**Two-wheeled interactive cat toy car with a six-key remote**

**Who and why**
- For owners of indoor cats left alone for part of the day. The car plays by itself, or the owner drives it.
- We mould plastic and rubber goods and assemble by hand. We have no two-shot machines, and our injection moulds take one side core at most.

**Business**
- 200,000 sets a year.
- Factory cost up to €6.50 a set, remote included, for a €25 shelf price.

**Play**
- Reaches 0.7 m/s on hard floors and turns on the spot.
- Backs away from walls, rests between bouts and wakes when touched.
- Gets back on its wheels by itself after a cat flips it.
- Holds lures of up to 6 g in the air, where a cat can swat them.

**Size and mass**
- Car up to 85 mm long, 75 mm wide and 50 mm high without the lure's mount.
- Passes under furniture 100 mm off the floor with the mount fitted.
- Car up to 110 g, so that it does no harm when it runs into a cat.
- Remote up to 65 × 35 × 15 mm.

**Power and control**
- At least 0.6 h of play on a charge.
- Recharges in 2.5 h from any 5 V USB-C lead.
- Remote works at 10 m, also with the car behind a sofa.

**Abuse and care**
- Takes a 15 N paw anywhere on the body.
- No body joint or fastener within reach of claws.
- Owners can clear hair from the wheels without tools.

**Safety**
- Any cell that a child could swallow is shut in as UL 4200A asks.

The designer's answer:

**Staying on its wheels**

Two driven wheels can steer the car by running apart, which also turns it on the spot. A steering motor would add a mechanism and still not do that. The car needs a third support, so I put a fixed acetal skid in the nose, 45 mm ahead of the drive axle.

A castor would follow the turns, but with 5 mm of trail a 13.6 mm wheel sweeps a radius of 11.8 mm. That reaches back to 33 mm from the axle, and the cell ends at 36. A wheel pinned into a fixed fork would skid in turns anyway, and wind hair onto an axle that owners can't clear. The skid keeps such a wheel's outline, 13.6 mm across and 3.3 mm wide, and has no axle. I estimate the centre of mass 12 mm ahead of the axle and 22 mm up. At 95 g the nose then carries 0.93 N × 12/45 = 0.25 N. With friction of 0.25, the skid resists a spin with 0.062 N × 45 mm = 2.8 mN m. Two wheels at 3.5 mN m each give about 8.8 mN m, so the car spins. Straight ahead the skid drags with 0.062 N × 18 mm / 2 = 0.56 mN m a wheel.

A tripod tips towards its front corners. Two pegs under the belly, 13.5 mm either side of the middle and 2 mm off the floor, catch it.

The drive wheels are 36 mm across, beside a body whose top is 44 mm up. Wheels taller than the body could in principle drive it upside down, but the lure's mast would still hold the tail end up, and the same torque would push less. I keep the small wheels. The rubber mast tilts the flipped car until a tyre grips, and the car is meant to rock itself over in short bursts at full torque.

**Two motors in a 39 mm body**

The motors are bought brushed cans, 15 × 10 × 8 mm, giving 15,000 rpm and 0.6 mN m at stall. A 30:1 reduction gives 500 rpm, or 0.94 m/s unloaded. At 70% efficiency the stall torque is 0.6 × 30 × 0.7 = 12.6 mN m a wheel; I count on 12.

A worm would do 30:1 in one stage, but at 40% efficiency it leaves 7 mN m. Two spur stages need wheels of about 20 mm, and their case would run into the cell. Three stages of module 0.4 (9:27, 9:27, 9:30) keep every wheel under 13 mm. At full torque the last teeth carry 12/6 = 2 N, or about 2/(1.8 × 0.4 × 0.28) = 10 MPa at the root; acetal teeth bear about 25 for long.

End to end, the two cans take 30 mm, and the gears need another 8.4 mm a side: 46.8 mm in a 39 mm body. So the motors lie side by side, 9.4 mm between centres, and drive opposite ways. This also serves the price. The left gearbox is the right one turned over, so one mould makes both frames, one both covers, and one gear serves all four compound places. For the same reason there are no encoders; moves are timed.

Each wheel rides on a headed steel half-shaft of 2 mm in two moulded bores. If the whole paw load lands on one tyre, the shaft sees 15 N × 3.2 mm = 48 N mm at the outer bore. Over a section modulus of 0.785 mm³ that is 61 MPa, which is low for steel. A bought ball race would add cost and gain little here.

The nose lifts at 0.93 N × 12/22 × 18 mm / 2 = 4.6 mN m a wheel; I work to 4.4. In play the controller therefore holds each motor to 0.125 A, about 3.5 mN m. Only righting gets the full 0.4 A.

**Claws and hair**

A hard shell in two halves shows its joint across the crown. Silicone cures too hot to be moulded onto ABS. I make two ABS halves with 1.6 mm walls and stretch a separate silicone skin of 1.45 mm over them. Its inside is moulded 0.25 mm small all round so that it grips. A bead tucks into a groove along each side panel's edge, as far as the wheel leaves it bare, and a rim hooks under the window. One case screw hides behind the left wheel, the other under the skin.

The halves part on the car's middle plane and are drawn along the axle. Their bores then take the gearbox's bearing bosses directly, and neither mould needs a side core. Their gates sit in pockets 0.8 mm deep, so the stubs stay clear of the skin.

The skid is one piece of acetal, with two pegs a side in the halves and a collar that lies on them as a flange. A 1.2 mm arch round it leads knocks into the belly and walls it off from the cell.

Hair winds onto axles. A collar on each panel reaches 0.5 mm into the wheel's hollow boss, with 0.4 mm all round. The wheel snaps onto a barbed acetal adapter and pulls off by hand; I estimate 15 to 25 N. The tyre is silicone, stretched over a ribbed ABS cap, again because we can't mould the two together.

**Power, sensing and the remote**

Two AAA cells weigh about 23 g, and at 44.5 mm they don't fit across the 35.8 mm inside. A lithium-polymer pouch of 300 mAh weighs 8 g and lies on the floor under a foam pad. Both motors at their play limit and 0.1 A of electronics draw 0.35 A, so it lasts 0.3/0.35 = 0.86 h. It charges at 0.17 A through a USB-C socket behind a silicone flap, whose rear part is also the power button.

A bumper switch needs a moving nose. Two infrared emitters and a receiver behind a dark polycarbonate window need none. The main board slides into a rail under the roof, the sensor board is soldered to it by a pin header, and the side board carries socket and button. The plugs have three, four and five ways, so none fits another's socket. No lead crosses a moving joint.

An infrared remote fails behind a sofa, so I use radio. The remote holds a coin cell behind a door with two tongues and a captive screw. Its six keys are two rockers and two buttons in one silicone mat.

The lure hooks onto a ring on a firm silicone mast, which plugs in at the rear and bends under a paw.

**Closing it up**

Gearbox, cell, skid, main board and sensor board go into the right half from its open side, then the two plugs and the window. The left half, with flap and side board, closes over them, and two screws hold it. Skin, wheels and mast follow. To reach the cell, pull off mast and wheels, peel the skin off and undo the two screws.

**Against the brief**

- Size: met. The car is 67 mm wide and 44 high, and about 76 long with the mast's overhang, within 75, 50 and 85. The lure's hook stands about 89 mm up, under the 100 of the furniture.
- Mass: met on paper at about 95 g of the 110 allowed.
- Remote: met at 55.5 × 30.5 × 13.4 mm over the keys, within 65 × 35 × 15.
- Speed: 0.94 m/s unloaded, of which the skid's drag takes 0.94 × 0.56/12 = 0.04; 0.7 on the floor is to be tested.
- Turning on the spot: to be tested; the sum above leaves a factor of three.
- Wall sensing, rest and waking: to be tested with the firmware, which also sets the current limits. Whether the tilt switch can feel a touch has to be worked out.
- Righting: to be tested. There is no ballast, so it depends on mast and floor; if it fails, the mast must change.
- Lure: to be tested. The mast sags somewhat under 6 g, and that load moves the mass centre to about 10 mm ahead and 26 up. The nose then lifts at about 3.5 mN m, and sooner with the lure flung back, so a hard start can lift it: the 0.125 A limit has to come down. The mast's hardness is still to be worked out, as a soft one would buckle.
- Play time: met on paper at 0.86 h against 0.6.
- Charging: 0.3/0.17 = 1.8 h plus the final taper; to be tested. To charge from any lead, each CC contact needs a 5.1 kΩ pull-down, which isn't in the model yet.
- Radio at 10 m: to be tested.
- Paw: shafts and nose skid hold 15 N straight down; even one skid peg alone would see 15 × 1.25/0.785 = 24 MPa, and acetal yields at about 65. The roof, where the halves only meet edge to edge, has yet to be calculated. Shoved sideways, a gripping tyre can add 15 N × 18 mm = 270 N mm, or 344 MPa in the shaft, unless the wheel's boss leans on the panel's collar first; to be tested. With the 61 MPa from above that makes 405 MPa, which would bend soft C10C, so the shaft is of boron steel 23MnB4, quenched and tempered to a yield point of at least 600 MPa; the heat treatment costs extra. The acetal adapter grips only 4 mm of the shaft, and its hold under the same shove is to be tested; if it loosens, the grip must be longer. The window rests on two narrow tabs and rocks when pressed at a side edge; it needs rests at both sides, which the model lacks. A paw that presses and shoves a wheel also stops the tyre slipping, which otherwise spares the teeth; their load then is to be calculated and tested.
- Joints and fasteners: met for the halves' joint and both case screws. Missed for the skin's edges, which bead and rim hold only in part, and for the flap with its nail notch: they stay within reach, and their hold is to be tested. Common glue doesn't hold on silicone, so I have to work out how to fasten the edges: by clamping them, or with a silicone adhesive on primed ABS, whose bond needs a trial. Once glued, the skin would have to be cut to reach the cell. For the buyer: may a claw lift the flap, since an owner's nail must?
- Hair: the drive wheels are made to pull off by hand; the force is to be tested. The nose needs no clearing: a wheel there would be pinned in and have no seal, so a solid skid takes its place and hair finds no axle. The skid's wear is to be tested.
- UL 4200A: door and captive screw are designed for it; to be tested.
- Cost: not costed; €6.50 has to be checked before release. The shared gearbox moulds, plain motors, moulded bearings and timed moves serve it.
- Volume: every solid plastic and rubber piece that we make is moulded, which suits 200,000 a year. No injection mould needs more than one side core.

**Loose edges, and a flap that a claw can lift**

The model that follows still has both. The skin's edges hold up its release until they are fastened, and so does the buyer's answer on the flap. If the buyer won't allow a claw to lift it, I have to work out a catch that an owner can open and a claw can't.

design.py (build123d, millimetres) builds the pieces and their assembly, and ends with product, the parts list, where each made piece names the folder of its shop programs. Its other words: bodies: what moves as one, the first standing still; joins: how the copies of a body hold; joints: a tree, each at 0 in the pose drawn; flexible: thin and springy; couples: gears, screws, belts and cables; rolls: how it runs on the floor; cables: drawn only; order: each copy with the way it comes from, and how far; show: about six seconds of the product at work; slack: loose by nature, but captive; along: threaded on before the wire is fixed; beside: lies by the product; in_place: wound, tied or threaded where it sits; limbs: a latch, tab or flap that bends as part of its piece; carries: the load of its use; yearly: how many are made in a year; spec: the ratings, loads, sizes and flows of such a product; turn: leaves its place by turning; drives: what moves each axis; tools: tool points with their payload. Part 1 of 2:

FILE: design.py
"""Two-wheeled with its six-key remote."""
import math
from functools import cache

from build123d import *


# The car's own frame: X forward from the drive axle, Y up from the floor, Z to its right.
CAR = Plane(origin=(0, 0, 0), x_dir=(0, -1, 0), z_dir=(-1, 0, 0)).location
DRAFT = 0.7
MIN, MID, MAX = Align.MIN, Align.CENTER, Align.MAX
CUT, KEEP = Mode.SUBTRACT, Mode.INTERSECT

# Body: a crowned capsule, a silicone skin over two rigid halves
REAR_X, FRONT_X, BODY_Y, BODY_R = 2.5, 32.5, 22, 22
CROWN_R, SHOULDER_R, HALF_WIDTH = 27, 4, 19.5
BELLY_Y, BELLY_R = 4.5, 5  # flat belly
SKIN, WALL, PLAY = 1.2, 1.6, 0.1  # PLAY is left on each side of what the halves close over
LEAD_IN = 0.5  # on each side of the slots that the halves close over
PANEL_R, PANEL_IN = 12.7, 17.9
ROOT_R = 0.8  # where ribs and bosses stand on a panel
GATE_X, GATE_W, GATE_SINK = 12.5, 3, 0.8  # the gate's vestige lies sunk under the skin
GATE_Y = BODY_Y + BODY_R - SKIN - GATE_SINK
SKIN_GRIP, BEAD_W, BEAD_Z, BEAD_FROM, HOOK_IN, HOOK_T = 0.25, 1, 16.8, 6, 0.7, 0.9  # the skin's undersize, and the beads that hold its edges
GROOVE_PITCH, GROOVE_W, GROOVE_DEPTH, GROOVE_ANGLE, GROOVE_MARGIN = 2, 0.6, 0.25, 60, 1.3
BADGE_X, BADGE_L, BADGE_H = 30, 21, 6
PEG_X, PEG_Z, PEG_TIP_Y, PEG_ROOT_R, PEG_TIP_R = 36, 13.5, 2, 2, 0.9
LAMP_X, LAMP_Y, LAMP_D = 25, 35.9, 2.2  # the lamp glows through the skin here

# Thread-forming screws
SCREW_D, CLEAR_D, HEAD_BORE_D, BOSS_D, HEAD_BOSS_D = 1.7, 1.9, 3.6, 3.6, 5.6
PILOT_D, ACETAL_PILOT_D = 1.35, 1.3  # straight holes: 0.8 d in ABS, 0.76 d in acetal
SHORT_SCREW, REMOTE_SCREW, BODY_SCREW, LONG_SCREW = 5, 6, 8, 16
BODY_SCREWS = [(-5.5, 28.5), (47.3, 18.7)]  # behind the left wheel, and under the skin
BOSS_MEET_Z, BOSS_FLOOR, BOSS_LAP = -4.9, 1.4, 2.4

# Window: a rounded square, looking up and forward
WINDOW_ANGLE, WINDOW_LOW, WINDOW_HIGH, WINDOW_HALF, WINDOW_FULLNESS = 45, -13.8, 19.1, 13.6, 3.7
WINDOW_T, TAB_HALF, TAB_T = 2.2, 3.5, 1.5
TOP_TAB_X, TOP_TAB_Y, LOW_TAB_X, LOW_TAB_Y = 21, 40.8, 50.85, 17.8  # the tabs' outer tips

# Flap, USB-C socket and power button
FLAP_X, FLAP_L, FLAP_H, FLAP_T, FLAP_SEAT = 32, 17.5, 12.5, 1.4, 19.1
USB_X, BUTTON_X = 35.5, 29.5
ANCHOR_X, ANCHOR_NECK, ANCHOR_HEAD, THROAT = 24.9, (1.4, 5), (2.4, 10, 2), 0.3  # the flap's T-shaped root, and the throat that it snaps past
HINGE_X, BUTTON_END, BUTTON_ROOM, BUTTON_WALL, BUTTON_HOLE = 26.5, 33.2, 0.7, 1.1, (5, 10.6)
NAIL_L, NAIL_H, NAIL_D = 1.5, 0.6, 5
USB_SHELL, USB_MOUTH, USB_TONGUE, USB_H, USB_DEPTH = (8.94, 3.26), (8.34, 2.56), (6.69, 0.7), 6.8, 6.2  # USB Type-C receptacle
USB_LEG_Y, SWITCH_SIZE, STEM_D, SWITCH_H = 4.3, (6, 6, 3.45), 3.5, 7

# Drive wheels; heights count from the tyre's inner face
AXLE_Y = WHEEL_R = 18
WHEEL_Z, WHEEL_W, EQUATOR, DOME_R, RIM_R = 21.2, 12.3, 1.5, 28, 1.3
DOME_H = WHEEL_W - EQUATOR
FLUTES, FLUTE_DEPTH, FLUTE_SWEEP, FLUTE_FROM, FLUTE_TO = 18, 0.5, 0.5, 2, 62
CAP_R, LIP_R, WHEEL_BOSS_D, WHEEL_BOSS_H = 6.75, 13, 15, 1.1
SEAM_Z, SEAM_W, DIMPLE_R, DIMPLE_D, DIMPLE_DEPTH = 0.7, 0.3, 10.3, 4, 0.3  # the tyre's seam, and the round sinkings in the wheel's inner face
TYRE_T, TYRE_STRETCH, TYRE_KEYS, TYRE_KEY = 3.9, 0.025, 6, (1.2, 0.8)
WEB_Z, CAP_PINS, CAP_PIN_R, CAP_PIN_D, CAP_PIN_SEAT = 0, 3, 7.8, 2, 3.8
HEX_AF, SOCKET_D, SOCKET_END = 4, 7.2, 8.7
ADAPTER_FROM, ADAPTER_TO, ADAPTER_D, PRONG_ROOT, PRONG_GAP, BARB, BARB_BACK = -1.3, 10.2, 5.5, 3.4, 1.8, 0.35, 68

# Gearbox: X along the gear train, Z along the axle; the left side is the right one turned over
TILT = 28
MODULE, PINION_TEETH, WHEEL_TEETH, OUTPUT_TEETH, SHIFT, BACKLASH = 0.4, 9, 27, 30, 0.4, 0.08
STAGE = MODULE * (PINION_TEETH + WHEEL_TEETH) / 2
SECOND_X = MODULE * (PINION_TEETH + OUTPUT_TEETH) / 2
FIRST_X = SECOND_X + STAGE
MOTOR_D, MOTOR_FLATS, MOTOR_L, MOTOR_SHAFT_D, MOTOR_NOSE_D, MOTOR_TAIL_D = 10, 8, 15, 1, 4, 3  # size M20
MOTOR_Y, MOTOR_TAB_X, MOTOR_TAB_L, TAB_WINDOW_D, ANVIL_D = 4.7, 3.6, 1.5, 1.8, 2
MOTOR_GAP, MOTOR_RING, CRADLE_PLAY, CRADLE_T, CRADLE_FROM = 1.2, 1.5, 0.13, 1.1, 2.2  # an O-ring in the gap behind each can takes up its tolerance of 0.2
MOTOR_X = FIRST_X - math.sqrt(STAGE**2 - MOTOR_Y**2)
PLATE_IN, PLATE_T, CHAMBER_R, CHAMBER_WALL, COVER_IN = (MOTOR_L + MOTOR_GAP) / 2, 1.2, 6.7, 1.1, 15.3
PLATE_OUT, COVER_OUT = PLATE_IN + PLATE_T, COVER_IN + PLATE_T
GEAR_W, GEAR_L, PINION_W, END_PLAY = 1.3, 3.5, 1.4, 0.15
GEAR_HUB_R, GEAR_RIM_R, GEAR_RECESS, COVER_CORNER = 1.8, 3.9, 0.4, 0.55
PINION_Z, FIRST_Z, SECOND_Z, OUTPUT_Z, OUTPUT_TEETH_Z, OUTPUT_END = 9.55, 9.6, 11.4, 9.45, 13.1, 14.9
PIN_D, PIN_L, FIRST_PIN_Z, SECOND_PIN_Z, PIN_BOSS_D, LOCATOR_D = 1, 8, 7.2, 8.6, 2.7, 3.2
SHAFT_D, SHAFT_FROM, SHAFT_L, SEAT_D, COLLAR_D, COLLAR_T = 2, 4.4, 19.6, 2.1, 3.2, 0.65
RUNNING, PRESS, PINION_PRESS, LIGHT_PRESS = 0.15, 0.08, 0.04, 0.02  # the presses stretch their hubs by 4%
BEARING_BOSS_D, EAR_T = 5.8, 1.3
EARS = [(24.6, -1.8), (-8.9, 3.8)]  # each screw passes cover and frame, and bites in the other frame
DOWEL_AT, DOWEL_D = (1.2, 6.2), 1.6

# Nose skid
NOSE_X, NOSE_R, NOSE_W = 45, 6.8, 3.3
CHEEK_OUT, COLLAR_HALF, COLLAR_FRONT, COLLAR_REAR, NOSE_ANGLE = 3.5, 4.6, 9.7, 8.3, -50
POCKET_AT, POCKET_D, POCKET_FLOOR = (-0.5, 2.4), 6, 1  # one in each cheek, so that the skid has no thick lump
HOOD_LOW_R, HOOD_R, HOOD_END, ARCH_T = 7.3, 8.5, 140, 1.2
NOSE_PEG_PLACES, NOSE_PEG_D, NOSE_PEG_L, NOSE_HOLE_END = [(7, 85), (5.9, 160)], 2, 2.5, 12.5  # radius and angle about the skid's middle
NOSE_SLOT = 0.4  # the rear peg's hole is this much longer toward the front one

# Tail and teaser
SOCKET_ANGLE, TAIL_LEAN, DIMPLE = 27, 16.5, 0.55
FOOT = [(0.5, 5.1), (1.1, 4.2), (1.9, 3.4), (3, 2.8), (4.6, 2.4), (7, 2.2)]  # height, radius
STEM_TOP, STEM_TOP_W, RING_Y, RING_R, CORD_D, CORD_EDGE, BLEND_R = 23, 3.5, 37, 8.5, 3.3, 1.6, 5.5
PLUG_D, PLUG_L, PLUG_KEY, PLUG_BEAD, SHELF_DEPTH = 5, 8, 3, 0.4, 5.8
CLIP_D, CLIP_L, SLEEVE_L, PRONG_L, HOOK_R, HOOK_WIRE, CLIP_SWING = 7.5, 17, 9.5, 13, 3.1, 2.1, 47
LATCH_X, LATCH_YS, LATCH_HOLE = -2.3, (1.8, 5.8), 1
TUFT_ROOT_D, TUFT_ROOT_L, TUFT_L, TUFT_SPREAD, LOCKS = 4.8, 6.8, 42, 32, 75

# Cell and boards
CELL_SIZE, CELL_X, CELL_Y, CELL_BOARD = (20.5, 7.3, 27), 26, 7.45, (18, 5.5, 2)  # pack 702025 at its largest, with the protection board taped on its end
PAD_SIZE, PAD_X, PAD_Z, PAD_SQUEEZE, ROOF_END = (10, 20, 2), 30, 2.5, 0.5, -8
BOARD_T = 1.2
MAIN_X, MAIN_Y, MAIN_REAR, MAIN_FRONT, MAIN_W, BOARD_TAB, RAIL_LAP = 20, 33.6, -18.5, 21.5, 27, (3, 1.5), 1.1
MAIN_NOTCH, MAIN_CORNER = (3.4, 5.5), (4, 6.5)  # the notch bares the sockets' mouths, the corner clears the window
SIDE_X, SIDE_Y, SIDE_L, SIDE_H, SIDE_SCREWS = 32.4, 24.3, 18, 15.6, [(25.4, 29.8), (39.4, 18.9)]
SIDE_Z = USB_H - FLAP_SEAT
SENSOR_X, SENSOR_Y, SENSOR_L, SENSOR_H, EYE_Y, EYE_PITCH, EYE_D = 43, 27, 24, 9.5, 0.5, 5.5, 3
BAFFLE_W, BAFFLE_H = 5.4, 4
WIRE_D, WIRE_PITCH, WIRE_HOLE_D, LEAD_PITCH, LEAD_HOLE_D = 0.6, 1.2, 0.6, 2.54, 0.9
SIDE_WIRES, SIDE_SOCKET = (10, -12.2), (29.5, 20.3)
HEADER_WAYS, HEADER_PITCH, HEADER_X, HEADER_DROP = 4, 2, 19.9, 2.4
AERIAL_AT = (-16.3, -11)
SH_W, SH_H, SH_MATED, SH_MOUTH = 2.9, 4.25, 6.2, MAIN_NOTCH[1] - 0.7  # JST SH, 1 mm pitch
WAYS, SOCKET_XS = {"motor": 4, "cell": 3, "side": 5}, {"motor": 7.3, "cell": 15.2}  # no plug fits another's socket

REMOTE_L, REMOTE_H, REMOTE_T, REMOTE_EDGE = 55.5, 30.5, 12, 5
REMOTE_AT, REMOTE_TURN = (84.8, 1.6), -46
KEYS = [((-12.6, 0), 6.3, 15.3), ((-2, 0), 6.3, 6.3), ((12.1, -2.4), 15.6, 6.3), ((12.4, 4.6), 5.5, 3.4)]  # place, width, height
KEY_TOP, KEY_SPLIT, ARROW_PITCH, DOOR_X = 7.4, 0.4, 7.6, 2
REMOTE_WALL, REMOTE_LIP, MAT_T, KEY_TRAVEL, PILL_D, PILL_T = 1.2, 1.15, 0.9, 1, 3, 0.7
ROCKER_PITCH, ROCKER_TRAVEL, ROCKER_ROOM, PIVOT_W, PIVOT_L = 9.6, 0.6, 0.25, 1.4, 5
MAT_X, MAT_SIZE, MAT_RIBS = 1.8, (42, 19), (-17.8, -7.3, 2.75, 22)
BACK_SCREWS, SPIGOT_D, REMOTE_BOSS_D = [(-21.5, 0), (-1.2, -10)], 3.2, 4.4
DOOR_SCREW, DOOR_FLOOR, TONGUE_Y, TONGUE_W, TONGUE_L, TONGUE_T = (23.9, 0), (-3, -2), 4.7, 3.8, 2.6, 1.1
CAPTIVE_D, CAPTIVE_L, CAPTIVE_THREAD, WAIST_D, RETAINER, INSERT_D, INSERT_L = 1.6, 7, 2.8, 1.1, (1.2, 3, 0.3), 2.6, 3  # M1.6
COIN_X, COIN_D, COIN_T, HOLDER_HALF, HOLDER_FOOT, HOLDER_T = 10.8, 20, 3.2, 10.2, (4.4, 1.3), 0.25  # CR2032


def sin(degrees):
    return math.sin(math.radians(degrees))


def cos(degrees):
    return math.cos(math.radians(degrees))


def slope(length):
    return abs(length) * math.tan(math.radians(DRAFT))


GEARBOX = Location((0, AXLE_Y, 0), (0, 0, TILT))
SIDES = {"right": GEARBOX, "left": GEARBOX * Rot(180, 0, 0)}
FIRST_AT = tuple((GEARBOX * Pos(FIRST_X, 0)).position)[:2]
WINDOW = Plane((FRONT_X, BODY_Y, 0), (-sin(WINDOW_ANGLE), cos(WINDOW_ANGLE), 0), (cos(WINDOW_ANGLE), sin(WINDOW_ANGLE), 0)).location
NOSE = Pos(NOSE_X, NOSE_R)
NOSE_PEGS = [(r * cos(a), r * sin(a)) for r, a in NOSE_PEG_PLACES]
NOSE_WAY = Plane((0, 0, 0), (-sin(NOSE_ANGLE), cos(NOSE_ANGLE), 0), (cos(NOSE_ANGLE), sin(NOSE_ANGLE), 0))
TAIL_SEAT = Pos(REAR_X, BODY_Y) * Rot(0, 0, SOCKET_ANGLE) * Pos(0, BODY_R - DIMPLE)
TAIL = TAIL_SEAT * Rot(0, 0, TAIL_LEAN - SOCKET_ANGLE) * Rot(0, 90, 0)
RING_TOP = (TAIL * Pos(0, RING_Y + RING_R)).position
CLIP = Pos(RING_TOP) * Rot(0, 0, -CLIP_SWING) * Pos(0, -CLIP_L)
FLAP = Pos(FLAP_X, BODY_Y, -FLAP_SEAT) * Rot(180, 0, 0)
MAIN = Pos(MAIN_X, MAIN_Y) * Rot(-90, 0, 0)
SIDE = Pos(SIDE_X, SIDE_Y, SIDE_Z + BOARD_T) * Rot(180, 0, 0)
SENSOR = Pos(SENSOR_X, SENSOR_Y) * Rot(0, 90, 0)
REMOTE = Pos(*REMOTE_AT, REMOTE_H / 2) * Rot(0, 0, REMOTE_TURN) * Rot(90, 0, 0)
EYES = [(k * EYE_PITCH, EYE_Y) for k in (-1, 0, 1)]
ROCKERS = [key for key in KEYS if max(key[1:]) > ROCKER_PITCH]
CELL_REAR, CELL_FRONT = CELL_X - CELL_SIZE[0] / 2 - 2 * PLAY, CELL_X + CELL_SIZE[0] / 2 + 2 * PLAY


def key_ends(key, pitch):
    """The two ends of a rocker, or the middle of a single key."""
    (x, y), w, h = key
    return [(x + k * (w > h) * pitch / 2, y + k * (h > w) * pitch / 2) for k in ((-1, 1) if key in ROCKERS else (0,))]


PILLS = [(*at, BOARD_T + (ROCKER_TRAVEL if key in ROCKERS else KEY_TRAVEL)) for key in KEYS for at in key_ends(key, ROCKER_PITCH)]


def on_side_board(x, y):
    return x - SIDE_X, SIDE_Y - y


def row(at, count, pitch):
    return [(at[0] + (k - (count - 1) / 2) * pitch, at[1]) for k in range(count)]


# Shared shapes


def rod(at, d, z0, z1):
    """A straight round along Z."""
    return Solid.make_cylinder(d / 2, abs(z1 - z0), Plane((*at, min(z0, z1))))


def post(at, d, tip, root):
    """A drafted round along Z: d at its tip, wider at its root."""
    return Solid.make_cone(d / 2, d / 2 + slope(root - tip), abs(root - tip), Plane((*at, tip), (1, 0, 0), (0, 0, root - tip)))


def rib(x0, x1, y0, y1, tip, root):
    """A drafted block along Z: these sizes at its tip, wider at its root."""
    ends = [(tip, 0), (root, slope(root - tip))]
    return Solid.make_loft([Wire.make_polygon([(x0 - g, y0 - g, z), (x1 + g, y0 - g, z), (x1 + g, y1 + g, z), (x0 - g, y1 + g, z)]) for z, g in ends], True)


def slot(x0, x1, y0, y1, floor, mouth):
    """A drafted slot along Z: these sizes at its floor, and a funnel at its mouth."""
    draft = slope(floor - mouth)
    levels = [(floor, 0), (mouth + LEAD_IN, draft), (mouth, draft + LEAD_IN)]
    return Solid.make_loft([Wire.make_polygon([(x0 - g, y0 - g, z), (x1 + g, y0 - g, z), (x1 + g, y1 + g, z), (x0 - g, y1 + g, z)]) for z, g in levels], True)


def blind_hole(at, d, mouth, floor, lead=0.2):
    """A straight hole along Z with a lead-in."""
    way = math.copysign(lead, floor - mouth)
    return turned([(0, mouth), (d / 2 + lead, mouth), (d / 2, mouth + way), (d / 2, floor), (0, floor)]).moved(Pos(*at))


def brick(x0, x1, y0, y1, z0, z1):
    return Solid.make_box(x1 - x0, y1 - y0, z1 - z0, Plane((x0, y0, z0)))


def oval(at, w, h, grow=0):
    """A face with round ends, lying or standing."""
    with BuildSketch() as face:
        with Locations(at):
            if w == h:
                Circle(w / 2 + grow)
            else:
                SlotOverall(max(w, h) + 2 * grow, min(w, h) + 2 * grow, rotation=90 * (h > w))
    return face.face()


def slab(face, z0, z1):
    return Solid.extrude(Pos(0, 0, z0) * face, (0, 0, z1 - z0))


def tapered(at, w, h, *levels):
    """An oval through levels (z, growth)."""
    return Solid.make_loft([(Pos(0, 0, z) * oval(at, w, h, g)).outer_wire() for z, g in levels], True)


def turned(points):
    """A solid of revolution about Z through (radius, z)."""
    return Solid.revolve(Face(Wire.make_polygon([(r, 0, z) for r, z in points])), 360, Axis.Z)


def panel_oval(radius):
    return oval(((REAR_X + FRONT_X) / 2, BODY_Y), FRONT_X - REAR_X + 2 * radius, 2 * radius)


@cache
def capsule(inset, side, half=False):
    """The body, inset from its outside and flat at +-side; half gives the right half, with draft on its belly."""
    crown, drop, belly = CROWN_R - inset, BODY_R - CROWN_R, BELLY_Y + inset
    edge = drop + math.sqrt(crown**2 - side**2)
    with BuildSketch(Plane.YZ) as section:
        with BuildLine():
            Polyline((edge, -side), (0, -side), (0, side), (edge, side))
            ThreePointArc((edge, side), (drop + crown, 0), (edge, -side))
        make_face()
        if inset == 0:
            fillet(section.vertices().group_by(Axis.X)[-1], SHOULDER_R)
    upper = section.sketch.face()
    with BuildPart() as body:
        with Locations((REAR_X, BODY_Y)):
            add(Solid.revolve(upper, 180, Axis.Z))
            add(Solid.extrude(upper, (FRONT_X - REAR_X, 0, 0)))
            add(Solid.extrude(upper.rotate(Axis.Z, 180), (FRONT_X - REAR_X, 0, 0)))
        with Locations((FRONT_X, BODY_Y)):
            add(Solid.revolve(upper.rotate(Axis.Z, 180), 180, Axis.Z))
        floor = Plane((0, belly, 0), (1, 0, 0), (0, cos(DRAFT * half), -sin(DRAFT * half)))
        split(bisect_by=floor)
        fillet(body.faces().filter_by(floor).sort_by(Axis.Y)[0].edges(), BELLY_R - inset)
        if half:
            split(bisect_by=Plane.XY)
    return body.solid()


@cache
def window_prism(gap=0):
    """The window's outline, drawn out along its pull with draft; in the window's frame."""
    middle, length = (WINDOW_HIGH + WINDOW_LOW) / 2, (WINDOW_HIGH - WINDOW_LOW) / 2
    rays = [(cos(a), sin(a)) for a in range(45, 405, 9)]
    unit = [(c / k, s / k) for c, s in rays for k in [(abs(c) ** WINDOW_FULLNESS + abs(s) ** WINDOW_FULLNESS) ** (1 / WINDOW_FULLNESS)]]
    outline = lambda z, g: Wire([Edge.make_spline([Vector(middle + (length + g) * u, (WINDOW_HALF + g) * v, z) for u, v in unit], periodic=True)])
    return Solid.make_loft([outline(4, gap + slope(10)), outline(24, gap - slope(10))], True)


def collar_prism(gap=0):
    """The outline of the skid's collar, about the skid's middle."""
    return NOSE_WAY.location * slab(oval(((COLLAR_FRONT - COLLAR_REAR) / 2, 0), COLLAR_FRONT + COLLAR_REAR, 2 * COLLAR_HALF, gap), -9, 6)


def hood_outline(gap, top):
    """The skid's hood inside the nose, with draft from the middle. Behind the runner it ends, and the halves' arch steps in."""
    cone = lambda r: post((0, 0), 2 * (r - PLAY + gap + slope(CHEEK_OUT) - slope(top)), top, 0)
    return (cone(HOOD_R) & rib(-12, 12, 0, 12, top, 0).rotate(Axis.Z, HOOD_END - 180)).fuse(cone(HOOD_LOW_R))


def panel_ring(inner, outer, z0, z1, start=BEAD_FROM):
    """A band round the side panel, as far as the wheel leaves it bare."""
    return slab(panel_oval(outer) - panel_oval(inner), z0, z1) & brick(start, 60, 0, 44, -20, 20)


def tail_bore(d, top, bottom):
    return TAIL_SEAT * Rot(-90, 0, 0) * rod((0, 0), d, top, bottom)


# Body


def skin_room():
    """The skin's inside as it is moulded: smaller than the halves by 1.2% across, so that it grips them."""
    return capsule(SKIN + SKIN_GRIP, HALF_WIDTH + 0.5)


def make_body_skin():
    """Its outside is drawn as it lies on the halves"""
    bead = panel_ring(PANEL_R - 0.5, PANEL_R + BEAD_W + 0.05, BEAD_Z + PLAY, HALF_WIDTH, BEAD_FROM + 2 * PLAY)
    seats = [brick(0, 60, 0, 50, -TAB_HALF - 0.6, TAB_HALF + 0.6), brick(0, TOP_TAB_X + 4.1, 0, TOP_TAB_Y - TAB_T + PLAY, -20, 20),
             brick(FRONT_X, LOW_TAB_X - TAB_T + 2 * PLAY, 0, LOW_TAB_Y + 4.3, -20, 20), rod(BODY_SCREWS[1], HEAD_BOSS_D + 0.7, -20, 20)]  # of the window's tabs and the nose's screw
    rim = (WINDOW * window_prism(BEAD_W + 0.05)).cut(capsule(WINDOW_T + HOOK_T, HALF_WIDTH - 2), *seats)
    with BuildPart() as skin:
        add(capsule(0, HALF_WIDTH))
        with Locations(*[Pos(PEG_X, PEG_TIP_Y + PEG_TIP_R, s * PEG_Z) * Rot(-90, 0, 0) for s in (-1, 1)]):
            add(skid_peg())
        # A bead lies in the groove round each panel, and a rim hooks under the window's edge
        add(skin_room().cut(bead, bead.mirror(Plane.XY)).cut(rim), mode=CUT)
        add(slab(panel_oval(PANEL_R), -HALF_WIDTH - 1, HALF_WIDTH + 1), mode=CUT)
        add((WINDOW * window_prism(0.03)).cut(capsule(WINDOW_T + 0.03, PANEL_IN)), mode=CUT)
        add(WINDOW * window_prism(-HOOK_IN), mode=CUT)
        add(NOSE * collar_prism(0.03), mode=CUT)
        add(TAIL_SEAT * brick(-9, 9, 0, 3, -9, 9), mode=CUT)
        add(tail_bore(PLUG_D, 1, -3), mode=CUT)
    return skin.part


def skid_peg():
    with BuildPart() as peg:
        with BuildSketch(Plane.XZ):
            with BuildLine():
                tip = CenterArc((0, 0), PEG_TIP_R, -90, 70)
                Polyline(tip @ 1, (PEG_ROOT_R, 2.6), (0, 2.6), tip @ 0)
            make_face()
        revolve(axis=Axis.Z)
    return peg.solid()


def grooves(plain):
    """The slanted grooves of a panel, which stop short of its rim and of the plain field."""
    field = panel_oval(PANEL_R - GROOVE_MARGIN - GROOVE_W / 2) - plain
    way = Vector(cos(GROOVE_ANGLE), sin(GROOVE_ANGLE)) * BODY_R
    with BuildSketch() as pattern:
        for x, y in row((REAR_X + 15.5, BODY_Y), 27, GROOVE_PITCH):
            runs = field.intersect(Edge.make_line(Vector(x, y) - way, Vector(x, y) + way))
            for run in runs.edges() if runs else []:
                if run.length > 1:
                    with Locations(run @ 0.5):
                        SlotCenterToCenter(run.length, GROOVE_W, rotation=GROOVE_ANGLE)
    return [slab(f, HALF_WIDTH - GROOVE_DEPTH, HALF_WIDTH + 1) for f in pattern.faces()]


def bead_groove():
    return panel_ring(PANEL_R, PANEL_R + BEAD_W, BEAD_Z, HALF_WIDTH)


def gate_pocket():
    return rib(GATE_X - GATE_W / 2, GATE_X + GATE_W / 2, GATE_Y, 2 * BODY_R, 0, HALF_WIDTH / 2)


def within_wall(*features):
    """Ribs and bosses of the right half, cut off inside its wall."""
    limit = capsule(SKIN + WALL / 2, PANEL_IN + 0.4, True).fuse(brick(-20, 60, 0, 44, -10, 0))
    return [s for f in features for s in (f & limit).solids()]


def rooted(feature):
    """A rib or boss of the right half, with a fillet where it stands on the panel."""
    box, margin = feature.bounding_box(), ROOT_R + 0.2
    with BuildPart() as foot:
        add([feature, brick(box.min.X - margin, box.max.X + margin, box.min.Y - margin, box.max.Y + margin, PANEL_IN, HALF_WIDTH)])
        fillet(foot.faces().filter_by(Plane.XY).filter_by_position(Axis.Z, PANEL_IN - 0.01, PANEL_IN + 0.01)[0].inner_wires()[0].edges(), ROOT_R)
    return foot.solid()


@cache
def half_shell():
    """What both halves share, as the right one."""
    tab, grip, root, rear = BOARD_TAB[0] / 2 + PLAY, 1.3, HALF_WIDTH, MAIN_X + MAIN_REAR - PLAY
    low, high = MAIN_Y - PLAY, MAIN_Y + BOARD_T + PLAY
    slots = [(MAIN_X - tab, MAIN_X + tab, low, high, MAIN_W / 2), (SENSOR_X - PLAY, SENSOR_X + BOARD_T + PLAY, SENSOR_Y - tab, SENSOR_Y + tab, SENSOR_L / 2)]
    pegs = [(NOSE_X + x, NOSE_R + y) for x, y in NOSE_PEGS]
    arch = post((NOSE_X, NOSE_R), 2 * (HOOD_R + ARCH_T), 0, root) & rib(CELL_FRONT, 60, 0, 20, 0, root)
    with BuildPart() as half:
        add(capsule(SKIN, HALF_WIDTH - 0.5, True))
        add(slab(panel_oval(PANEL_R), PANEL_IN, HALF_WIDTH))
        add(capsule(SKIN + WALL, PANEL_IN, True), mode=CUT)
        add(WINDOW * window_prism(BEAD_W), mode=CUT)
        add(within_wall(panel_ring(PANEL_R - 1, PANEL_R + 2, BEAD_Z - 1, root, BEAD_FROM - 1)))  # backs the groove of the skin's bead
        # Seats of the gearbox
        add(within_wall(*[rooted(post(at, d, COVER_OUT + PLAY, root)) for at, d in [((0, AXLE_Y), BEARING_BOSS_D + 2.6), (FIRST_AT, LOCATOR_D + 2.4)]]))
        # The arch runs from wall to wall: it walls the skid off from the cell, and leads its blows into belly and nose. Two pegs a side keep the skid from turning
        add(within_wall(arch - NOSE * hood_outline(PLAY, root)))
        add(NOSE * hood_outline(PLAY, CHEEK_OUT + PLAY), mode=CUT)
        add(within_wall(*[post(at, NOSE_PEG_D + 2.2, CHEEK_OUT + PLAY, root) for at in pegs], rib(CELL_FRONT + 0.5, pegs[1][0], 6, pegs[1][1], CHEEK_OUT + PLAY, root)))
        # Pocket of the cell, with three stops clear of each end
        add(within_wall(rib(CELL_REAR - 1.1, CELL_REAR, 6, 11.5, 0, root),
                        *[rib(x - 0.6, x + 0.6, 6, CELL_Y + 6.2, CELL_SIZE[2] / 2 + 3 * PLAY, root) for x, _ in row((CELL_X, 0), 3, 6)]))
        # The main board's rear edge slides in a rail as deep as the half, which guides the tabs of both boards into their slots
        add(within_wall(rib(rear - grip, rear + RAIL_LAP, low - grip, high + grip, 0, root)))
        add(slot(rear, rear + 3, low, high, MAIN_W / 2 + 2 * PLAY, 0), mode=CUT)
        for x0, x1, y0, y1, z in slots:
            add(within_wall(rib(x0 - grip, x1 + grip, y0 - grip, y1 + grip, z + 2 * PLAY, root)))
            add(slot(x0, x1, y0, y1, z + BOARD_TAB[1] + 2 * PLAY, z + 2 * PLAY), mode=CUT)
        # Pocket that carries the window's upper tab up to its root
        shelf = TOP_TAB_Y - TAB_T - PLAY
        add(within_wall(rib(TOP_TAB_X - 1.4, TOP_TAB_X + 3.8, shelf - WALL, shelf + 4, 0, root)))
        add(rib(TOP_TAB_X - 2 * PLAY, TOP_TAB_X + 5, shelf, shelf + 5, TAB_HALF + 0.3, 0) & capsule(SKIN + WALL, PANEL_IN, True), mode=CUT)
        add(WINDOW * window_prism(BEAD_W) & rib(TOP_TAB_X + 2 * PLAY, TOP_TAB_X + 6, shelf + slope(root - TAB_HALF - 0.3), 2 * BODY_R, root, 0), mode=CUT)
        # Socket of the tail: a bore in the wall, and a shelf that keys the plug's flats
        add(within_wall(TAIL_SEAT * rib(-PLUG_D / 2 - 1.3, PLUG_D / 2 + 1.3, -SHELF_DEPTH - 1.1, -SHELF_DEPTH, 0, root)))
        add(TAIL_SEAT * rib(-PLUG_D / 2, PLUG_D / 2, -PLUG_L, -SHELF_DEPTH + 1, PLUG_KEY / 2, -1), mode=CUT)
        add(tail_bore(PLUG_D - 0.1, 1, -3.5), mode=CUT)
        # The collar reaches into the wheel's boss to keep hair from the axle, and takes a knock on the wheel
        add(rod((0, AXLE_Y), WHEEL_BOSS_D - 2 * WALL - 0.8, HALF_WIDTH - 0.5, WHEEL_Z - 0.6))
        add(rod((0, AXLE_Y), WHEEL_BOSS_D - 6, HALF_WIDTH, WHEEL_Z), mode=CUT)
        add(post((0, AXLE_Y), BEARING_BOSS_D + 2 * PLAY, HALF_WIDTH + 0.1, COVER_OUT), mode=CUT)
        add(turned([(0, 0), (BEARING_BOSS_D / 2 + 0.55, 0), (0, BEARING_BOSS_D / 2 + 0.55)]).moved(Pos(0, AXLE_Y, COVER_OUT)), mode=CUT)
        add(post(FIRST_AT, LOCATOR_D + 2 * PLAY, PANEL_IN, COVER_OUT), mode=CUT)
        # The holes of the skid's pegs run on, to core their posts; the rear one is a slot
        mouth, hole, line = CHEEK_OUT + PLAY, NOSE_PEG_D - PLAY, Vector(pegs[0]) - Vector(pegs[1])
        for at, longer in zip(pegs, (0, NOSE_SLOT)):
            with Locations(Location(at, math.degrees(math.atan2(line.Y, line.X)))):
                add(tapered((0, 0), hole + longer, hole, (mouth, 0.4), (mouth + 0.35, slope(NOSE_HOLE_END - mouth)), (NOSE_HOLE_END, 0)), mode=CUT)
        # Pocket of the gate, on a pad that keeps the wall whole
        add(within_wall(rib(GATE_X - GATE_W / 2 - 1, GATE_X + GATE_W / 2 + 1, GATE_Y - WALL, GATE_Y, 0, root)))
        add(gate_pocket(), mode=CUT)
    return half.part


def off_collar(plain):
    return [plain, oval((0, AXLE_Y), WHEEL_BOSS_D - 2, WHEEL_BOSS_D - 2), oval(BODY_SCREWS[0], HEAD_BOSS_D, HEAD_BOSS_D)]


def boss_coring(at):
    """Takes the lump out of a screw boss of the right half, from outside."""
    return post(at, 1.8, BOSS_MEET_Z + BODY_SCREW + 5, HALF_WIDTH + 1)


def boss_tie():
    """Joins the nose's screw boss to the arch."""
    x, y = BODY_SCREWS[1]
    return rib(x - 1.1, x + 0.5, y - 3, y - 1, 0, HALF_WIDTH)


def head_bore(at):
    """The well of a screw in the left half."""
    return post(at, HEAD_BORE_D, BOSS_MEET_Z - BOSS_FLOOR, -HALF_WIDTH - 1)


def make_right_panel():
    back, low = LOW_TAB_X - TAB_T - 1.5 * PLAY, BODY_SCREWS[1][1]
    roof = CELL_Y + CELL_SIZE[1] + PAD_SIZE[2] - PAD_SQUEEZE
    with BuildPart() as panel:
        add(half_shell())
        add(within_wall(rib(back - 2.2, back, low, LOW_TAB_Y + 4, BOSS_MEET_Z + BOSS_LAP + 2 * PLAY, HALF_WIDTH), boss_tie()))  # backs the window's lower tab
        # The cell's roof, and the wall that ties it to the arch
        add(within_wall(rooted(rib(PAD_X - 5.5, CELL_FRONT + 1.1, roof, roof + 1.1, ROOF_END, HALF_WIDTH)), rib(CELL_FRONT, CELL_FRONT + 1.1, 11, roof + 0.5, 0, HALF_WIDTH)))
        chamfer(panel.edges().group_by(Axis.Z)[0].sort_by(Axis.Y)[0], PAD_SQUEEZE + PLAY)  # leads the cell's pad under the roof
        for at in BODY_SCREWS:
            add(within_wall(post(at, BOSS_D - 0.1, BOSS_MEET_Z, HALF_WIDTH)))
            add(blind_hole(at, PILOT_D, BOSS_MEET_Z, BOSS_MEET_Z + BODY_SCREW - 0.5), mode=CUT)
            add(boss_coring(at), mode=CUT)
        add(grooves(off_collar(oval((BADGE_X, BODY_Y), BADGE_L + 2, BADGE_H + GROOVE_W))), mode=CUT)
        add(bead_groove(), mode=CUT)
    return panel.part


def make_left_panel():
    flip = lambda solids: [s.mirror(Plane.XY) for s in solids]
    seat, button_floor = oval((FLAP_X, BODY_Y), FLAP_L, FLAP_H, PLAY), FLAP_SEAT - BUTTON_ROOM
    behind = lambda x: brick(0, x, 0, 44, -HALF_WIDTH - 1, 0)
    with BuildPart() as panel:
        add(flip(half_shell().solids()))
        add(flip(within_wall(boss_tie())))
        for at in BODY_SCREWS:
            add(flip(within_wall(post(at, HEAD_BOSS_D + 0.2, -BOSS_MEET_Z - BOSS_LAP, HALF_WIDTH))))
            add(head_bore(at), mode=CUT)
            add(rod(at, CLEAR_D, BOSS_MEET_Z - 2, 0), mode=CUT)
            add(blind_hole(at, BOSS_D + PLAY, BOSS_MEET_Z + BOSS_LAP, BOSS_MEET_Z, 0.35), mode=CUT)
            add(post(at, BOSS_D + 0.8, BOSS_MEET_Z + BOSS_LAP, 0), mode=CUT)
        add(rib(LOW_TAB_X - TAB_T - 0.7, LOW_TAB_X, LOW_TAB_Y - 1.2, LOW_TAB_Y + 4, -TAB_HALF - 0.3, 0) & capsule(SKIN + WALL, PANEL_IN), mode=CUT)  # room for the window's lower tab
        add(slab(oval((FLAP_X, BODY_Y), FLAP_L, FLAP_H, BUTTON_WALL), BUTTON_WALL - button_floor, -PANEL_IN - 0.3) & behind(BUTTON_END + 0.4))
        for at in SIDE_SCREWS:
            add(post(at, BOSS_D, SIDE_Z, -PANEL_IN - 0.3))
            add(blind_hole(at, PILOT_D, SIDE_Z, SIDE_Z - SHORT_SCREW), mode=CUT)
        add(flip(grooves(off_collar(oval((FLAP_X, BODY_Y), FLAP_L, FLAP_H, GROOVE_MARGIN + GROOVE_W / 2)))), mode=CUT)
        add(slab(seat, -FLAP_SEAT, -HALF_WIDTH - 1), mode=CUT)
        add(rod((FLAP_X + (FLAP_L - NAIL_D) / 2 + 1, BODY_Y), NAIL_D, -FLAP_SEAT, -HALF_WIDTH - 1), mode=CUT)  # notch for a nail
        # The flap's whole rear part sinks as the button. Its anchor goes in by the switch's opening and snaps back into a slot
        add(slab(seat, -button_floor, -HALF_WIDTH - 1) & behind(BUTTON_END), mode=CUT)
        with BuildSketch(Plane.XY.offset(BUTTON_WALL - button_floor + 0.01)):
            add(oval((USB_X, BODY_Y), USB_SHELL[1], USB_SHELL[0], 0.15))
            with Locations((BUTTON_X + 0.4, BODY_Y)):
                RectangleRounded(*BUTTON_HOLE, 0.5)
            with Locations((ANCHOR_X, BODY_Y)):
                Rectangle(ANCHOR_NECK[0] + 2 * PLAY, ANCHOR_NECK[1] + 2 * PLAY)
                Rectangle(BUTTON_X - ANCHOR_X, ANCHOR_NECK[1] - 2 * THROAT, align=(MIN, MID))
        extrude(amount=-2.5, mode=CUT)
        add([rod((LAMP_X, LAMP_Y), LAMP_D, -13, -HALF_WIDTH), *flip([bead_groove()])], mode=CUT)
    return panel.part


def window_tabs():
    """The two tabs that the halves close over, in the car's frame."""
    return [brick(TOP_TAB_X, TOP_TAB_X + 4, TOP_TAB_Y - TAB_T, TOP_TAB_Y, -TAB_HALF, TAB_HALF),
            brick(LOW_TAB_X - TAB_T, LOW_TAB_X, LOW_TAB_Y, LOW_TAB_Y + 3.9, -TAB_HALF, TAB_HALF)]


def make_window():
    here = WINDOW.inverse()
    above = (here * brick(-20, 60, TOP_TAB_Y - TAB_T, 50, -9, 9)) & brick(WINDOW_HIGH - 1.5, 30, -TAB_HALF, TAB_HALF, 0, 30)
    below = (here * brick(LOW_TAB_X - TAB_T, 60, 0, 50, -9, 9)) & brick(-30, WINDOW_LOW + 1.5, -TAB_HALF, TAB_HALF, 0, 30)
    with BuildPart() as window:
        add(here * capsule(0, HALF_WIDTH))
        add((here * capsule(WINDOW_T, PANEL_IN)).cut(above, below), mode=CUT)
        add(window_prism(), mode=KEEP)
        add([here * tab for tab in window_tabs()])
    return window.part


def make_flap():
    usb, button, anchor = (USB_X - FLAP_X, 0), (BUTTON_X - FLAP_X, 0), (ANCHOR_X - FLAP_X, 0)
    wall = BUTTON_ROOM + BUTTON_WALL
    with BuildPart() as flap:
        add(slab(oval((0, 0), FLAP_L, FLAP_H), 0, FLAP_T))
        fillet(flap.edges().group_by(Axis.Z)[-1], 0.4)
        with BuildSketch(Plane.XY.offset(FLAP_T)):  # relief that a finger finds: the button, and the socket
            with Locations(button):
                Circle(2)
                Circle(1.5, mode=CUT)
                with Locations((0, -1.5)):
                    Rectangle(1.5, 2, mode=CUT)
                with Locations((0, -0.4)):
                    SlotOverall(3.4, 0.5, rotation=90)
            with Locations((usb[0] - 0.8, 0)):
                Polygon((-0.5, -1.5), (0.9, 0.3), (0.1, 0.3), (0.5, 1.5), (-0.9, -0.3), (-0.1, -0.3), align=None)
        extrude(amount=-0.2, mode=CUT)
        # Plug that is squeezed in the socket's mouth, and the seat of the switch's stem
        add(tapered(usb, USB_MOUTH[1], USB_MOUTH[0], (-2.2, -0.2), (-1.7, 0.12), (0.1, 0.12)))
        add(brick(usb[0] - 0.4, usb[0] + 0.4, -3.5, 3.5, -3, 0), mode=CUT)
        add(rod(button, STEM_D + 0.5, 0, SWITCH_H - USB_H + 0.05), mode=CUT)
        # Groove of the hinge, and the lip that a nail gets under
        with Locations((HINGE_X - FLAP_X, 0)):
            Cylinder(0.5, FLAP_H + 1, rotation=(90, 0, 0), mode=CUT)
        add(brick(FLAP_L / 2 - NAIL_L, FLAP_L, -FLAP_H, FLAP_H, 0, NAIL_H), mode=CUT)
        # The anchor's head lies behind the wall, and the switch bars its way back
        with BuildSketch():
            with Locations(anchor):
                RectangleRounded(*ANCHOR_NECK, 0.3)
        extrude(amount=-wall)
        with BuildSketch(Plane.XY.offset(-wall)):
            with Locations(anchor):
                RectangleRounded(*ANCHOR_HEAD[:2], 0.5)
        extrude(amount=-ANCHOR_HEAD[2])
    return flap.part


# Gearbox


def gear_outline(teeth, shift, addendum=1):
    """Involute teeth of 20 degrees, the first one along X."""
    pitch = MODULE * teeth / 2
    base, tip, root = pitch * cos(20), pitch + MODULE * (addendum + shift), pitch - MODULE * (1.25 - shift)
    involute = lambda r: math.tan(a := math.acos(min(base / r, 1))) - a
    thick = MODULE * (math.pi / 2 + 2 * shift * sin(20) / cos(20)) - BACKLASH / 2
    start, edges = max(base, root), []
    for k in range(teeth):
        def at(r, side, tooth=k):
            angle = 2 * math.pi * tooth / teeth + side * (thick / 2 / pitch + involute(pitch) - involute(r))
            return Vector(r * math.cos(angle), r * math.sin(angle))
        for side in (-1, 1):
            edges.append(Edge.make_three_point_arc(at(start, side), at((start + tip) / 2, side), at(tip, side)))
            if start > root:
                edges.append(Edge.make_line(at(root, side), at(start, side)))
        edges += [Edge.make_line(at(tip, -1), at(tip, 1)), Edge.make_line(at(root, 1), at(root, -1, k + 1))]
    face = Face(Wire(edges))
    return face if face.normal_at().Z > 0 else -face


def pinion_outline():
    return gear_outline(PINION_TEETH, SHIFT, 0.85)


def mesh_phase(phase, teeth, line):
    """The turn of a pinion that lies in the direction line from a wheel turned by phase."""
    return line + 180 + 180 / PINION_TEETH - (phase - line) * teeth / PINION_TEETH


SECOND_PHASE = mesh_phase(0, OUTPUT_TEETH, 0)
FIRST_PHASE = mesh_phase(SECOND_PHASE, WHEEL_TEETH, 0)
PINION_PHASE = mesh_phase(FIRST_PHASE, WHEEL_TEETH, math.degrees(math.atan2(MOTOR_Y, MOTOR_X - FIRST_X)))


def bore(d, z0, z1, lead=0.2):
    """A through bore with a lead-in at its lower mouth."""
    return turned([(0, z0), (d / 2 + lead, z0), (d / 2, z0 + lead), (d / 2, z1), (0, z1)])


def make_pinion():
    with BuildPart() as pinion:
        extrude(pinion_outline(), PINION_W)
        add(bore(MOTOR_SHAFT_D - PINION_PRESS, 0, PINION_W), mode=CUT)
    return pinion.part

def make_compound_gear():
    with BuildPart() as gear:
        extrude(gear_outline(WHEEL_TEETH, -SHIFT), GEAR_W)
        extrude(pinion_outline(), GEAR_L)
        add(bore(PIN_D + RUNNING, 0, GEAR_L), mode=CUT)
        # The wheel's web is sunk, and the gate's vestige lies in the recess
        add(turned([(GEAR_HUB_R, 0), (GEAR_RIM_R, 0), (GEAR_RIM_R - GEAR_RECESS / 2, GEAR_RECESS), (GEAR_HUB_R + GEAR_RECESS / 2, GEAR_RECESS)]), mode=CUT)
    return gear.part


def make_output_gear():
    length = OUTPUT_END - OUTPUT_Z
    with BuildPart() as gear:
        extrude(gear_outline(OUTPUT_TEETH, -SHIFT), OUTPUT_END - OUTPUT_TEETH_Z)
        add(post((0, 0), 3.7, length, 0.5))
        add(bore(SEAT_D - PRESS, 0, length), mode=CUT)
    return gear.part


def shaft_profile():
    """The half shaft as (radius, z) from its inner end: journal, knurled seat, collar, journal, knurled end; the knurls are drawn plain"""
    r, seat, collar, z0, z1 = SHAFT_D / 2, SEAT_D / 2, COLLAR_D / 2, OUTPUT_Z - SHAFT_FROM, OUTPUT_END - SHAFT_FROM
    return [(0, 0), (r - 0.3, 0), (r, 0.3), (r, z0 + 0.2), (seat, z0 + 0.4), (seat, z1), (collar - 0.15, z1), (collar, z1 + 0.15), (collar, z1 + COLLAR_T - 0.15),
            (collar - 0.15, z1 + COLLAR_T), (r, z1 + COLLAR_T), (r, SHAFT_L - 0.3), (r - 0.3, SHAFT_L), (0, SHAFT_L)]


def make_half_shaft():
    with BuildPart() as shaft:
        with BuildSketch(Plane.XZ):
            Polygon(*shaft_profile(), align=None)
        revolve(axis=Axis.Z)
    return shaft.part


def make_wheel_adapter():
    """A hexagon with two barbed prongs; the wheel snaps on, and a pull of 15 to 25 N takes it over the barbs' steep backs."""
    flat, catch = HEX_AF / 2, SOCKET_END + 0.1
    barb = [(flat - 0.5, catch), (flat, catch), (flat + BARB, catch + BARB * cos(BARB_BACK) / sin(BARB_BACK)), (flat + BARB, catch + 0.5), (flat - 0.1, ADAPTER_TO), (flat - 0.5, ADAPTER_TO)]
    with BuildPart() as adapter:
        with BuildSketch(Plane.XY.offset(WEB_Z - 0.5)):
            RegularPolygon(flat, 6, major_radius=False, rotation=30)
        extrude(amount=ADAPTER_TO - WEB_Z + 0.5)
        add(rod((0, 0), ADAPTER_D, ADAPTER_FROM, WEB_Z))
        with BuildSketch(Plane.XZ):
            for s in (-1, 1):
                Polygon(*[(s * x, z) for x, z in barb][::s], align=None)
        extrude(amount=1, both=True)
        with BuildSketch(Plane.XZ):
            with Locations((0, PRONG_ROOT)):
                RectangleRounded(PRONG_GAP, ADAPTER_TO, 0.4, align=(MID, MIN))
        extrude(amount=HEX_AF, both=True, mode=CUT)
        add(adapter_bore(), mode=CUT)
    return adapter.part


def adapter_bore():
    return bore(SHAFT_D - PRESS, ADAPTER_FROM, SHAFT_FROM + SHAFT_L - WHEEL_Z, 0.25)


def chamber(grow):
    """The outline of the gear chamber."""
    return oval((FIRST_X / 2, 0), FIRST_X + 2 * CHAMBER_R, 2 * CHAMBER_R, grow)


def ear(at):
    toward = Vector(FIRST_X * (at[0] > 0), 0) - Vector(at)
    with BuildSketch() as lobe:
        with Locations(Vector(at) + toward * 0.15):
            SlotCenterToCenter(toward.length * 0.3, BOSS_D + 0.6, rotation=math.degrees(math.atan2(toward.Y, toward.X)))
    return lobe.face()


def can_outline(grow):
    """A motor's can, about its shaft."""
    with BuildSketch() as can:
        Circle(MOTOR_D / 2 + grow)
        Rectangle(2 * MOTOR_D, MOTOR_FLATS + 2 * grow, mode=KEEP)
    return can.face()


def cradle(grow, draft):
    """Room round the upper motor, from the frames' joint to the plate."""
    return Solid.make_loft([(Pos(MOTOR_X, MOTOR_Y, z) * can_outline(g)).outer_wire() for z, g in ((0, grow), (PLATE_IN + 0.1, grow + draft * slope(PLATE_IN)))], True)


def make_gear_frame():
    mirrored = [(x, -y) for x, y in EARS]
    peg, socket = DOWEL_AT, (DOWEL_AT[0], -DOWEL_AT[1])
    shoulder = (cradle(CRADLE_PLAY + CRADLE_T, 1) - cradle(CRADLE_PLAY, -1)) & rib(0, 20, MOTOR_Y + CRADLE_FROM, 20, 0, PLATE_OUT)
    with BuildPart() as frame:
        with BuildSketch(Plane.XY.offset(PLATE_IN)):
            add(chamber(CHAMBER_WALL))
            add([Pos(MOTOR_X, y) * can_outline(CRADLE_PLAY + CRADLE_T + 0.15) for y in (-MOTOR_Y, MOTOR_Y)])
            with Locations(peg, socket):
                Circle(DOWEL_D / 2 + 1.2)
            add([ear(at) for at in EARS + mirrored])
        extrude(amount=PLATE_T)
        root = PLATE_IN + 0.1
        # Wall round the axle, and cradle of both motors
        skirt = [tapered((FIRST_X / 2, 0), FIRST_X + 2 * CHAMBER_R, 2 * CHAMBER_R, (0, grow + s * slope(root)), (root, grow)) for grow, s in ((CHAMBER_WALL - 0.15, -1), (-0.7, 1))]
        add((skirt[0] - skirt[1]) & rib(-10, peg[0] + 1, -10, 10, 0, root))
        add([shoulder, shoulder.mirror(Plane.XZ), rib(MOTOR_X - 3.5, MOTOR_X + 3.5, -CRADLE_T / 2, CRADLE_T / 2, 0, root)])
        add([post(at, BOSS_D + 0.3, 0, root) for at in EARS + mirrored])
        add([post((0.83 * x, 0.83 * y), BOSS_D, 0, root) for x, y in (EARS[1], mirrored[1])])
        add([post((0, 0), SHAFT_D + 2.6, SHAFT_FROM, root), post((FIRST_X, 0), PIN_BOSS_D + 0.4, FIRST_PIN_Z - 0.9, root)])
        add([post(peg, DOWEL_D + 0.9, 0, root), post(peg, DOWEL_D - 0.05, -2, 0), post(socket, DOWEL_D + 1.9, 0, root)])
        add([post((FIRST_X, 0), PIN_BOSS_D, FIRST_Z - END_PLAY, root), post((SECOND_X, 0), PIN_BOSS_D, SECOND_Z - 0.1, root)])
        add(frame_holes(), mode=CUT)
        add([blind_hole(at, ACETAL_PILOT_D, 0, PLATE_OUT) for at in mirrored] + [post(socket, DOWEL_D, 5, 0)], mode=CUT)
    return frame.part


def frame_holes():
    """What the frame's outer mould half cores. Behind the other side's motor: a hole for the anvil on its shaft, and windows for its terminals."""
    lead = lambda at, d, z: turned([(0, z - d / 2 - 0.25), (d / 2 + 0.25, z), (0, z)]).moved(Pos(*at))
    return [rod((0, 0), SHAFT_D + RUNNING, SHAFT_FROM, PLATE_OUT).fuse(lead((0, 0), SHAFT_D + RUNNING, PLATE_OUT)),
            rod((MOTOR_X, MOTOR_Y), MOTOR_NOSE_D + 0.05, PLATE_IN, PLATE_OUT), rod((MOTOR_X, -MOTOR_Y), ANVIL_D, PLATE_IN, PLATE_OUT),
            *[rod(at, TAB_WINDOW_D, PLATE_IN, PLATE_OUT) for at in row((MOTOR_X, -MOTOR_Y), 2, 2 * MOTOR_TAB_X)],
            rod((FIRST_X, 0), PIN_D - LIGHT_PRESS, FIRST_PIN_Z, FIRST_Z), rod((SECOND_X, 0), PIN_D - LIGHT_PRESS, SECOND_PIN_Z, SECOND_Z),
            *[post(at, CLEAR_D, 0, PLATE_OUT) for at in EARS]]


def cover_cup(grow, top):
    """The gear chamber with its bulge for the pinion, drafted from the frame's face and rounded at its top."""
    levels = [(PLATE_OUT, grow), (top, grow - slope(top - PLATE_OUT))]
    lobes = [tapered((FIRST_X / 2, 0), FIRST_X + 2 * CHAMBER_R, 2 * CHAMBER_R, *levels), tapered((MOTOR_X, MOTOR_Y), 5.8, 5.8, *levels)]
    gears, pinion = [lobe.fillet(COVER_CORNER + grow, lobe.edges().group_by(Axis.Z)[-1]) for lobe in lobes]
    return gears.fuse(pinion)


def make_gear_cover():
    pins = [((FIRST_X, 0), FIRST_Z, FIRST_PIN_Z), ((SECOND_X, 0), SECOND_Z, SECOND_PIN_Z)]
    with BuildPart() as cover:
        add(cover_cup(CHAMBER_WALL, COVER_OUT))
        add([slab(ear(at), PLATE_OUT, PLATE_OUT + EAR_T) for at in EARS])
        add(cover_cup(0, COVER_IN), mode=CUT)
        add(post((0, 0), BEARING_BOSS_D, HALF_WIDTH, COVER_OUT - 0.1))
        for at, gear, pin in pins:
            add([post(at, PIN_BOSS_D + 0.5 * (gear == FIRST_Z), gear + GEAR_L + END_PLAY, COVER_IN + 0.1), post(at, LOCATOR_D, PANEL_IN - 0.3, COVER_OUT - 0.1)])
        chamfer([e for e in cover.edges().filter_by(GeomType.CIRCLE) if e.center().Z > COVER_OUT + 1], 0.3)
        for at, gear, pin in pins:
            add(bore(PIN_D + 0.03, gear + GEAR_L + END_PLAY, pin + PIN_L + 0.2).moved(Pos(*at)), mode=CUT)
        thrust = OUTPUT_END + COLLAR_T + END_PLAY
        add([rod((0, 0), COLLAR_D + 0.4, COVER_IN, thrust), bore(SHAFT_D + RUNNING, thrust, HALF_WIDTH, 0.15)], mode=CUT)
        add([rod(at, CLEAR_D, PLATE_OUT, PLATE_OUT + EAR_T) for at in EARS], mode=CUT)
    return cover.part


def make_motor():
    """Bought: the can with its bearing bosses, and two terminals that stand out of its end cap; the front face at z = 0."""
    with BuildPart() as motor:
        extrude(can_outline(0), amount=MOTOR_L, dir=(0, 0, -1))
        chamfer(motor.edges().group_by(Axis.Z)[-1] + motor.edges().group_by(Axis.Z)[0], 0.3)
        add([rod((0, 0), MOTOR_NOSE_D, 0, 0.9), rod((0, 0), MOTOR_TAIL_D, -MOTOR_L - 0.8, -MOTOR_L)])
        add([brick(x - 0.15, x + 0.15, -0.5, 0.5, -MOTOR_L - MOTOR_TAB_L, -MOTOR_L) for x in (-MOTOR_TAB_X, MOTOR_TAB_X)])
        add(rod((0, 0), MOTOR_SHAFT_D + 0.04, -MOTOR_L - 1, 1), mode=CUT)
    return motor.part


def make_motor_rotor():
    with BuildPart() as rotor:
        add(rod((0, 0), MOTOR_SHAFT_D, -MOTOR_L - 0.7, PINION_Z + PINION_W - PLATE_IN))
        chamfer(rotor.edges().sort_by(Axis.Z)[-1], 0.1)
    return rotor.part


# Drive wheels


def dome(inset):
    """The wheel's dome of two arcs, on its equator and inset from the tread."""
    rim = (DOME_R**2 - WHEEL_R**2 - (DOME_R - DOME_H) ** 2) / (2 * (DOME_R - WHEEL_R))
    blend = math.degrees(math.atan2(DOME_R - DOME_H, WHEEL_R - rim))
    with BuildPart() as solid:
        with BuildSketch(Plane.XZ):
            with BuildLine():
                side = CenterArc((WHEEL_R - rim, EQUATOR), rim - inset, 0, blend)
                crown = CenterArc((0, WHEEL_W - DOME_R), DOME_R - inset, blend, 90 - blend)
                Polyline(crown @ 1, (0, EQUATOR), side @ 0)
            make_face()
        revolve(axis=Axis.Z)
    return solid.solid()


def keyed_dome(inset):
    """The hub cap's dome with the ribs that drive the tyre."""
    width, height = TYRE_KEY
    with BuildPart() as ribs:
        with PolarLocations(LIP_R, TYRE_KEYS, 30):
            add(rib(-4, 5, -width / 2, width / 2, WHEEL_W, EQUATOR))
        add(dome(inset - height), mode=KEEP)
        add(dome(inset))
    return ribs.solid()


@cache
def tread():
    """The tyre's outside: a dome with swept flutes that fade toward rim and cap."""
    def section(radius, z, turn=0, depth=0):
        points = [Vector(radius + depth * (0.65 - sin(30 * k) ** 2), 0, z).rotate(Axis.Z, 60 * k / FLUTES + turn) for k in range(6 * FLUTES)]
        return Wire([Edge.make_spline(points, periodic=True, parameters=list(range(6 * FLUTES + 1)))])

    sections = [section(WHEEL_R - RIM_R * (1 - sin(a)), RIM_R * (1 - cos(a))) for a in (10, 35, 60)]
    for rise in range(0, 73, 6):
        fade = sin(180 * (rise - FLUTE_FROM) / (FLUTE_TO - FLUTE_FROM)) if FLUTE_FROM < rise < FLUTE_TO else 0
        sections.append(section(WHEEL_R * cos(rise), EQUATOR + DOME_H * sin(rise), FLUTE_SWEEP * rise, FLUTE_DEPTH * fade * (cos(rise) + 2 * sin(rise) ** 2)))
    return Solid.make_loft(sections)


def make_tyre():
    with BuildPart() as tyre:
        add(tread())
        add(turned([(LIP_R + 2, SEAM_Z - SEAM_W), (WHEEL_R - 0.6, SEAM_Z - SEAM_W), (WHEEL_R, SEAM_Z - SEAM_W / 2), (WHEEL_R, SEAM_Z + SEAM_W / 2),
                    (WHEEL_R - 0.6, SEAM_Z + SEAM_W), (LIP_R + 2, SEAM_Z + SEAM_W)]))
        add(keyed_dome(TYRE_T + 0.04), mode=CUT)
        add([rod((0, 0), 2 * LIP_R * (1 - TYRE_STRETCH), -1, EQUATOR + 0.5), rod((0, 0), 2 * CAP_R * (1 - TYRE_STRETCH), EQUATOR, WHEEL_W + 1)], mode=CUT)
    return tyre.part


def cap_pins():
    return [(CAP_PIN_R * cos(360 * k / CAP_PINS), CAP_PIN_R * sin(360 * k / CAP_PINS)) for k in range(CAP_PINS)]


def cap_room():
    return dome(TYRE_T + WALL).fuse(dome(WALL) & post((0, 0), 2 * (CAP_R - WALL), WHEEL_W, EQUATOR + 1))


def make_hub_cap():
    """The white dome under the tyre; only its crown shows."""
    with BuildPart() as cap:
        add(keyed_dome(TYRE_T))
        add(dome(0) & post((0, 0), 2 * CAP_R, WHEEL_W + 0.1, EQUATOR + 1))
        add(cap_room(), mode=CUT)
        for at in cap_pins():
            add(post(at, CAP_PIN_D + 0.8, CAP_PIN_SEAT, WHEEL_W) & dome(TYRE_T + WALL / 2))
            add(turned([(0, 1.5), (CAP_PIN_D / 2 - 0.3, 1.5), (CAP_PIN_D / 2, 1.8), (CAP_PIN_D / 2, CAP_PIN_SEAT), (0, CAP_PIN_SEAT)]).moved(Pos(*at)))
    return cap.part


def hex_socket():
    with BuildPart() as socket:
        for z, flats in ((WEB_Z, HEX_AF + 0.8), (WEB_Z + 0.35, HEX_AF + 0.05 + 2 * slope(SOCKET_END)), (SOCKET_END, HEX_AF + 0.05)):
            with BuildSketch(Plane.XY.offset(z)):
                RegularPolygon(flats / 2, 6, major_radius=False, rotation=30)
        loft(ruled=True)
    return socket.solid()
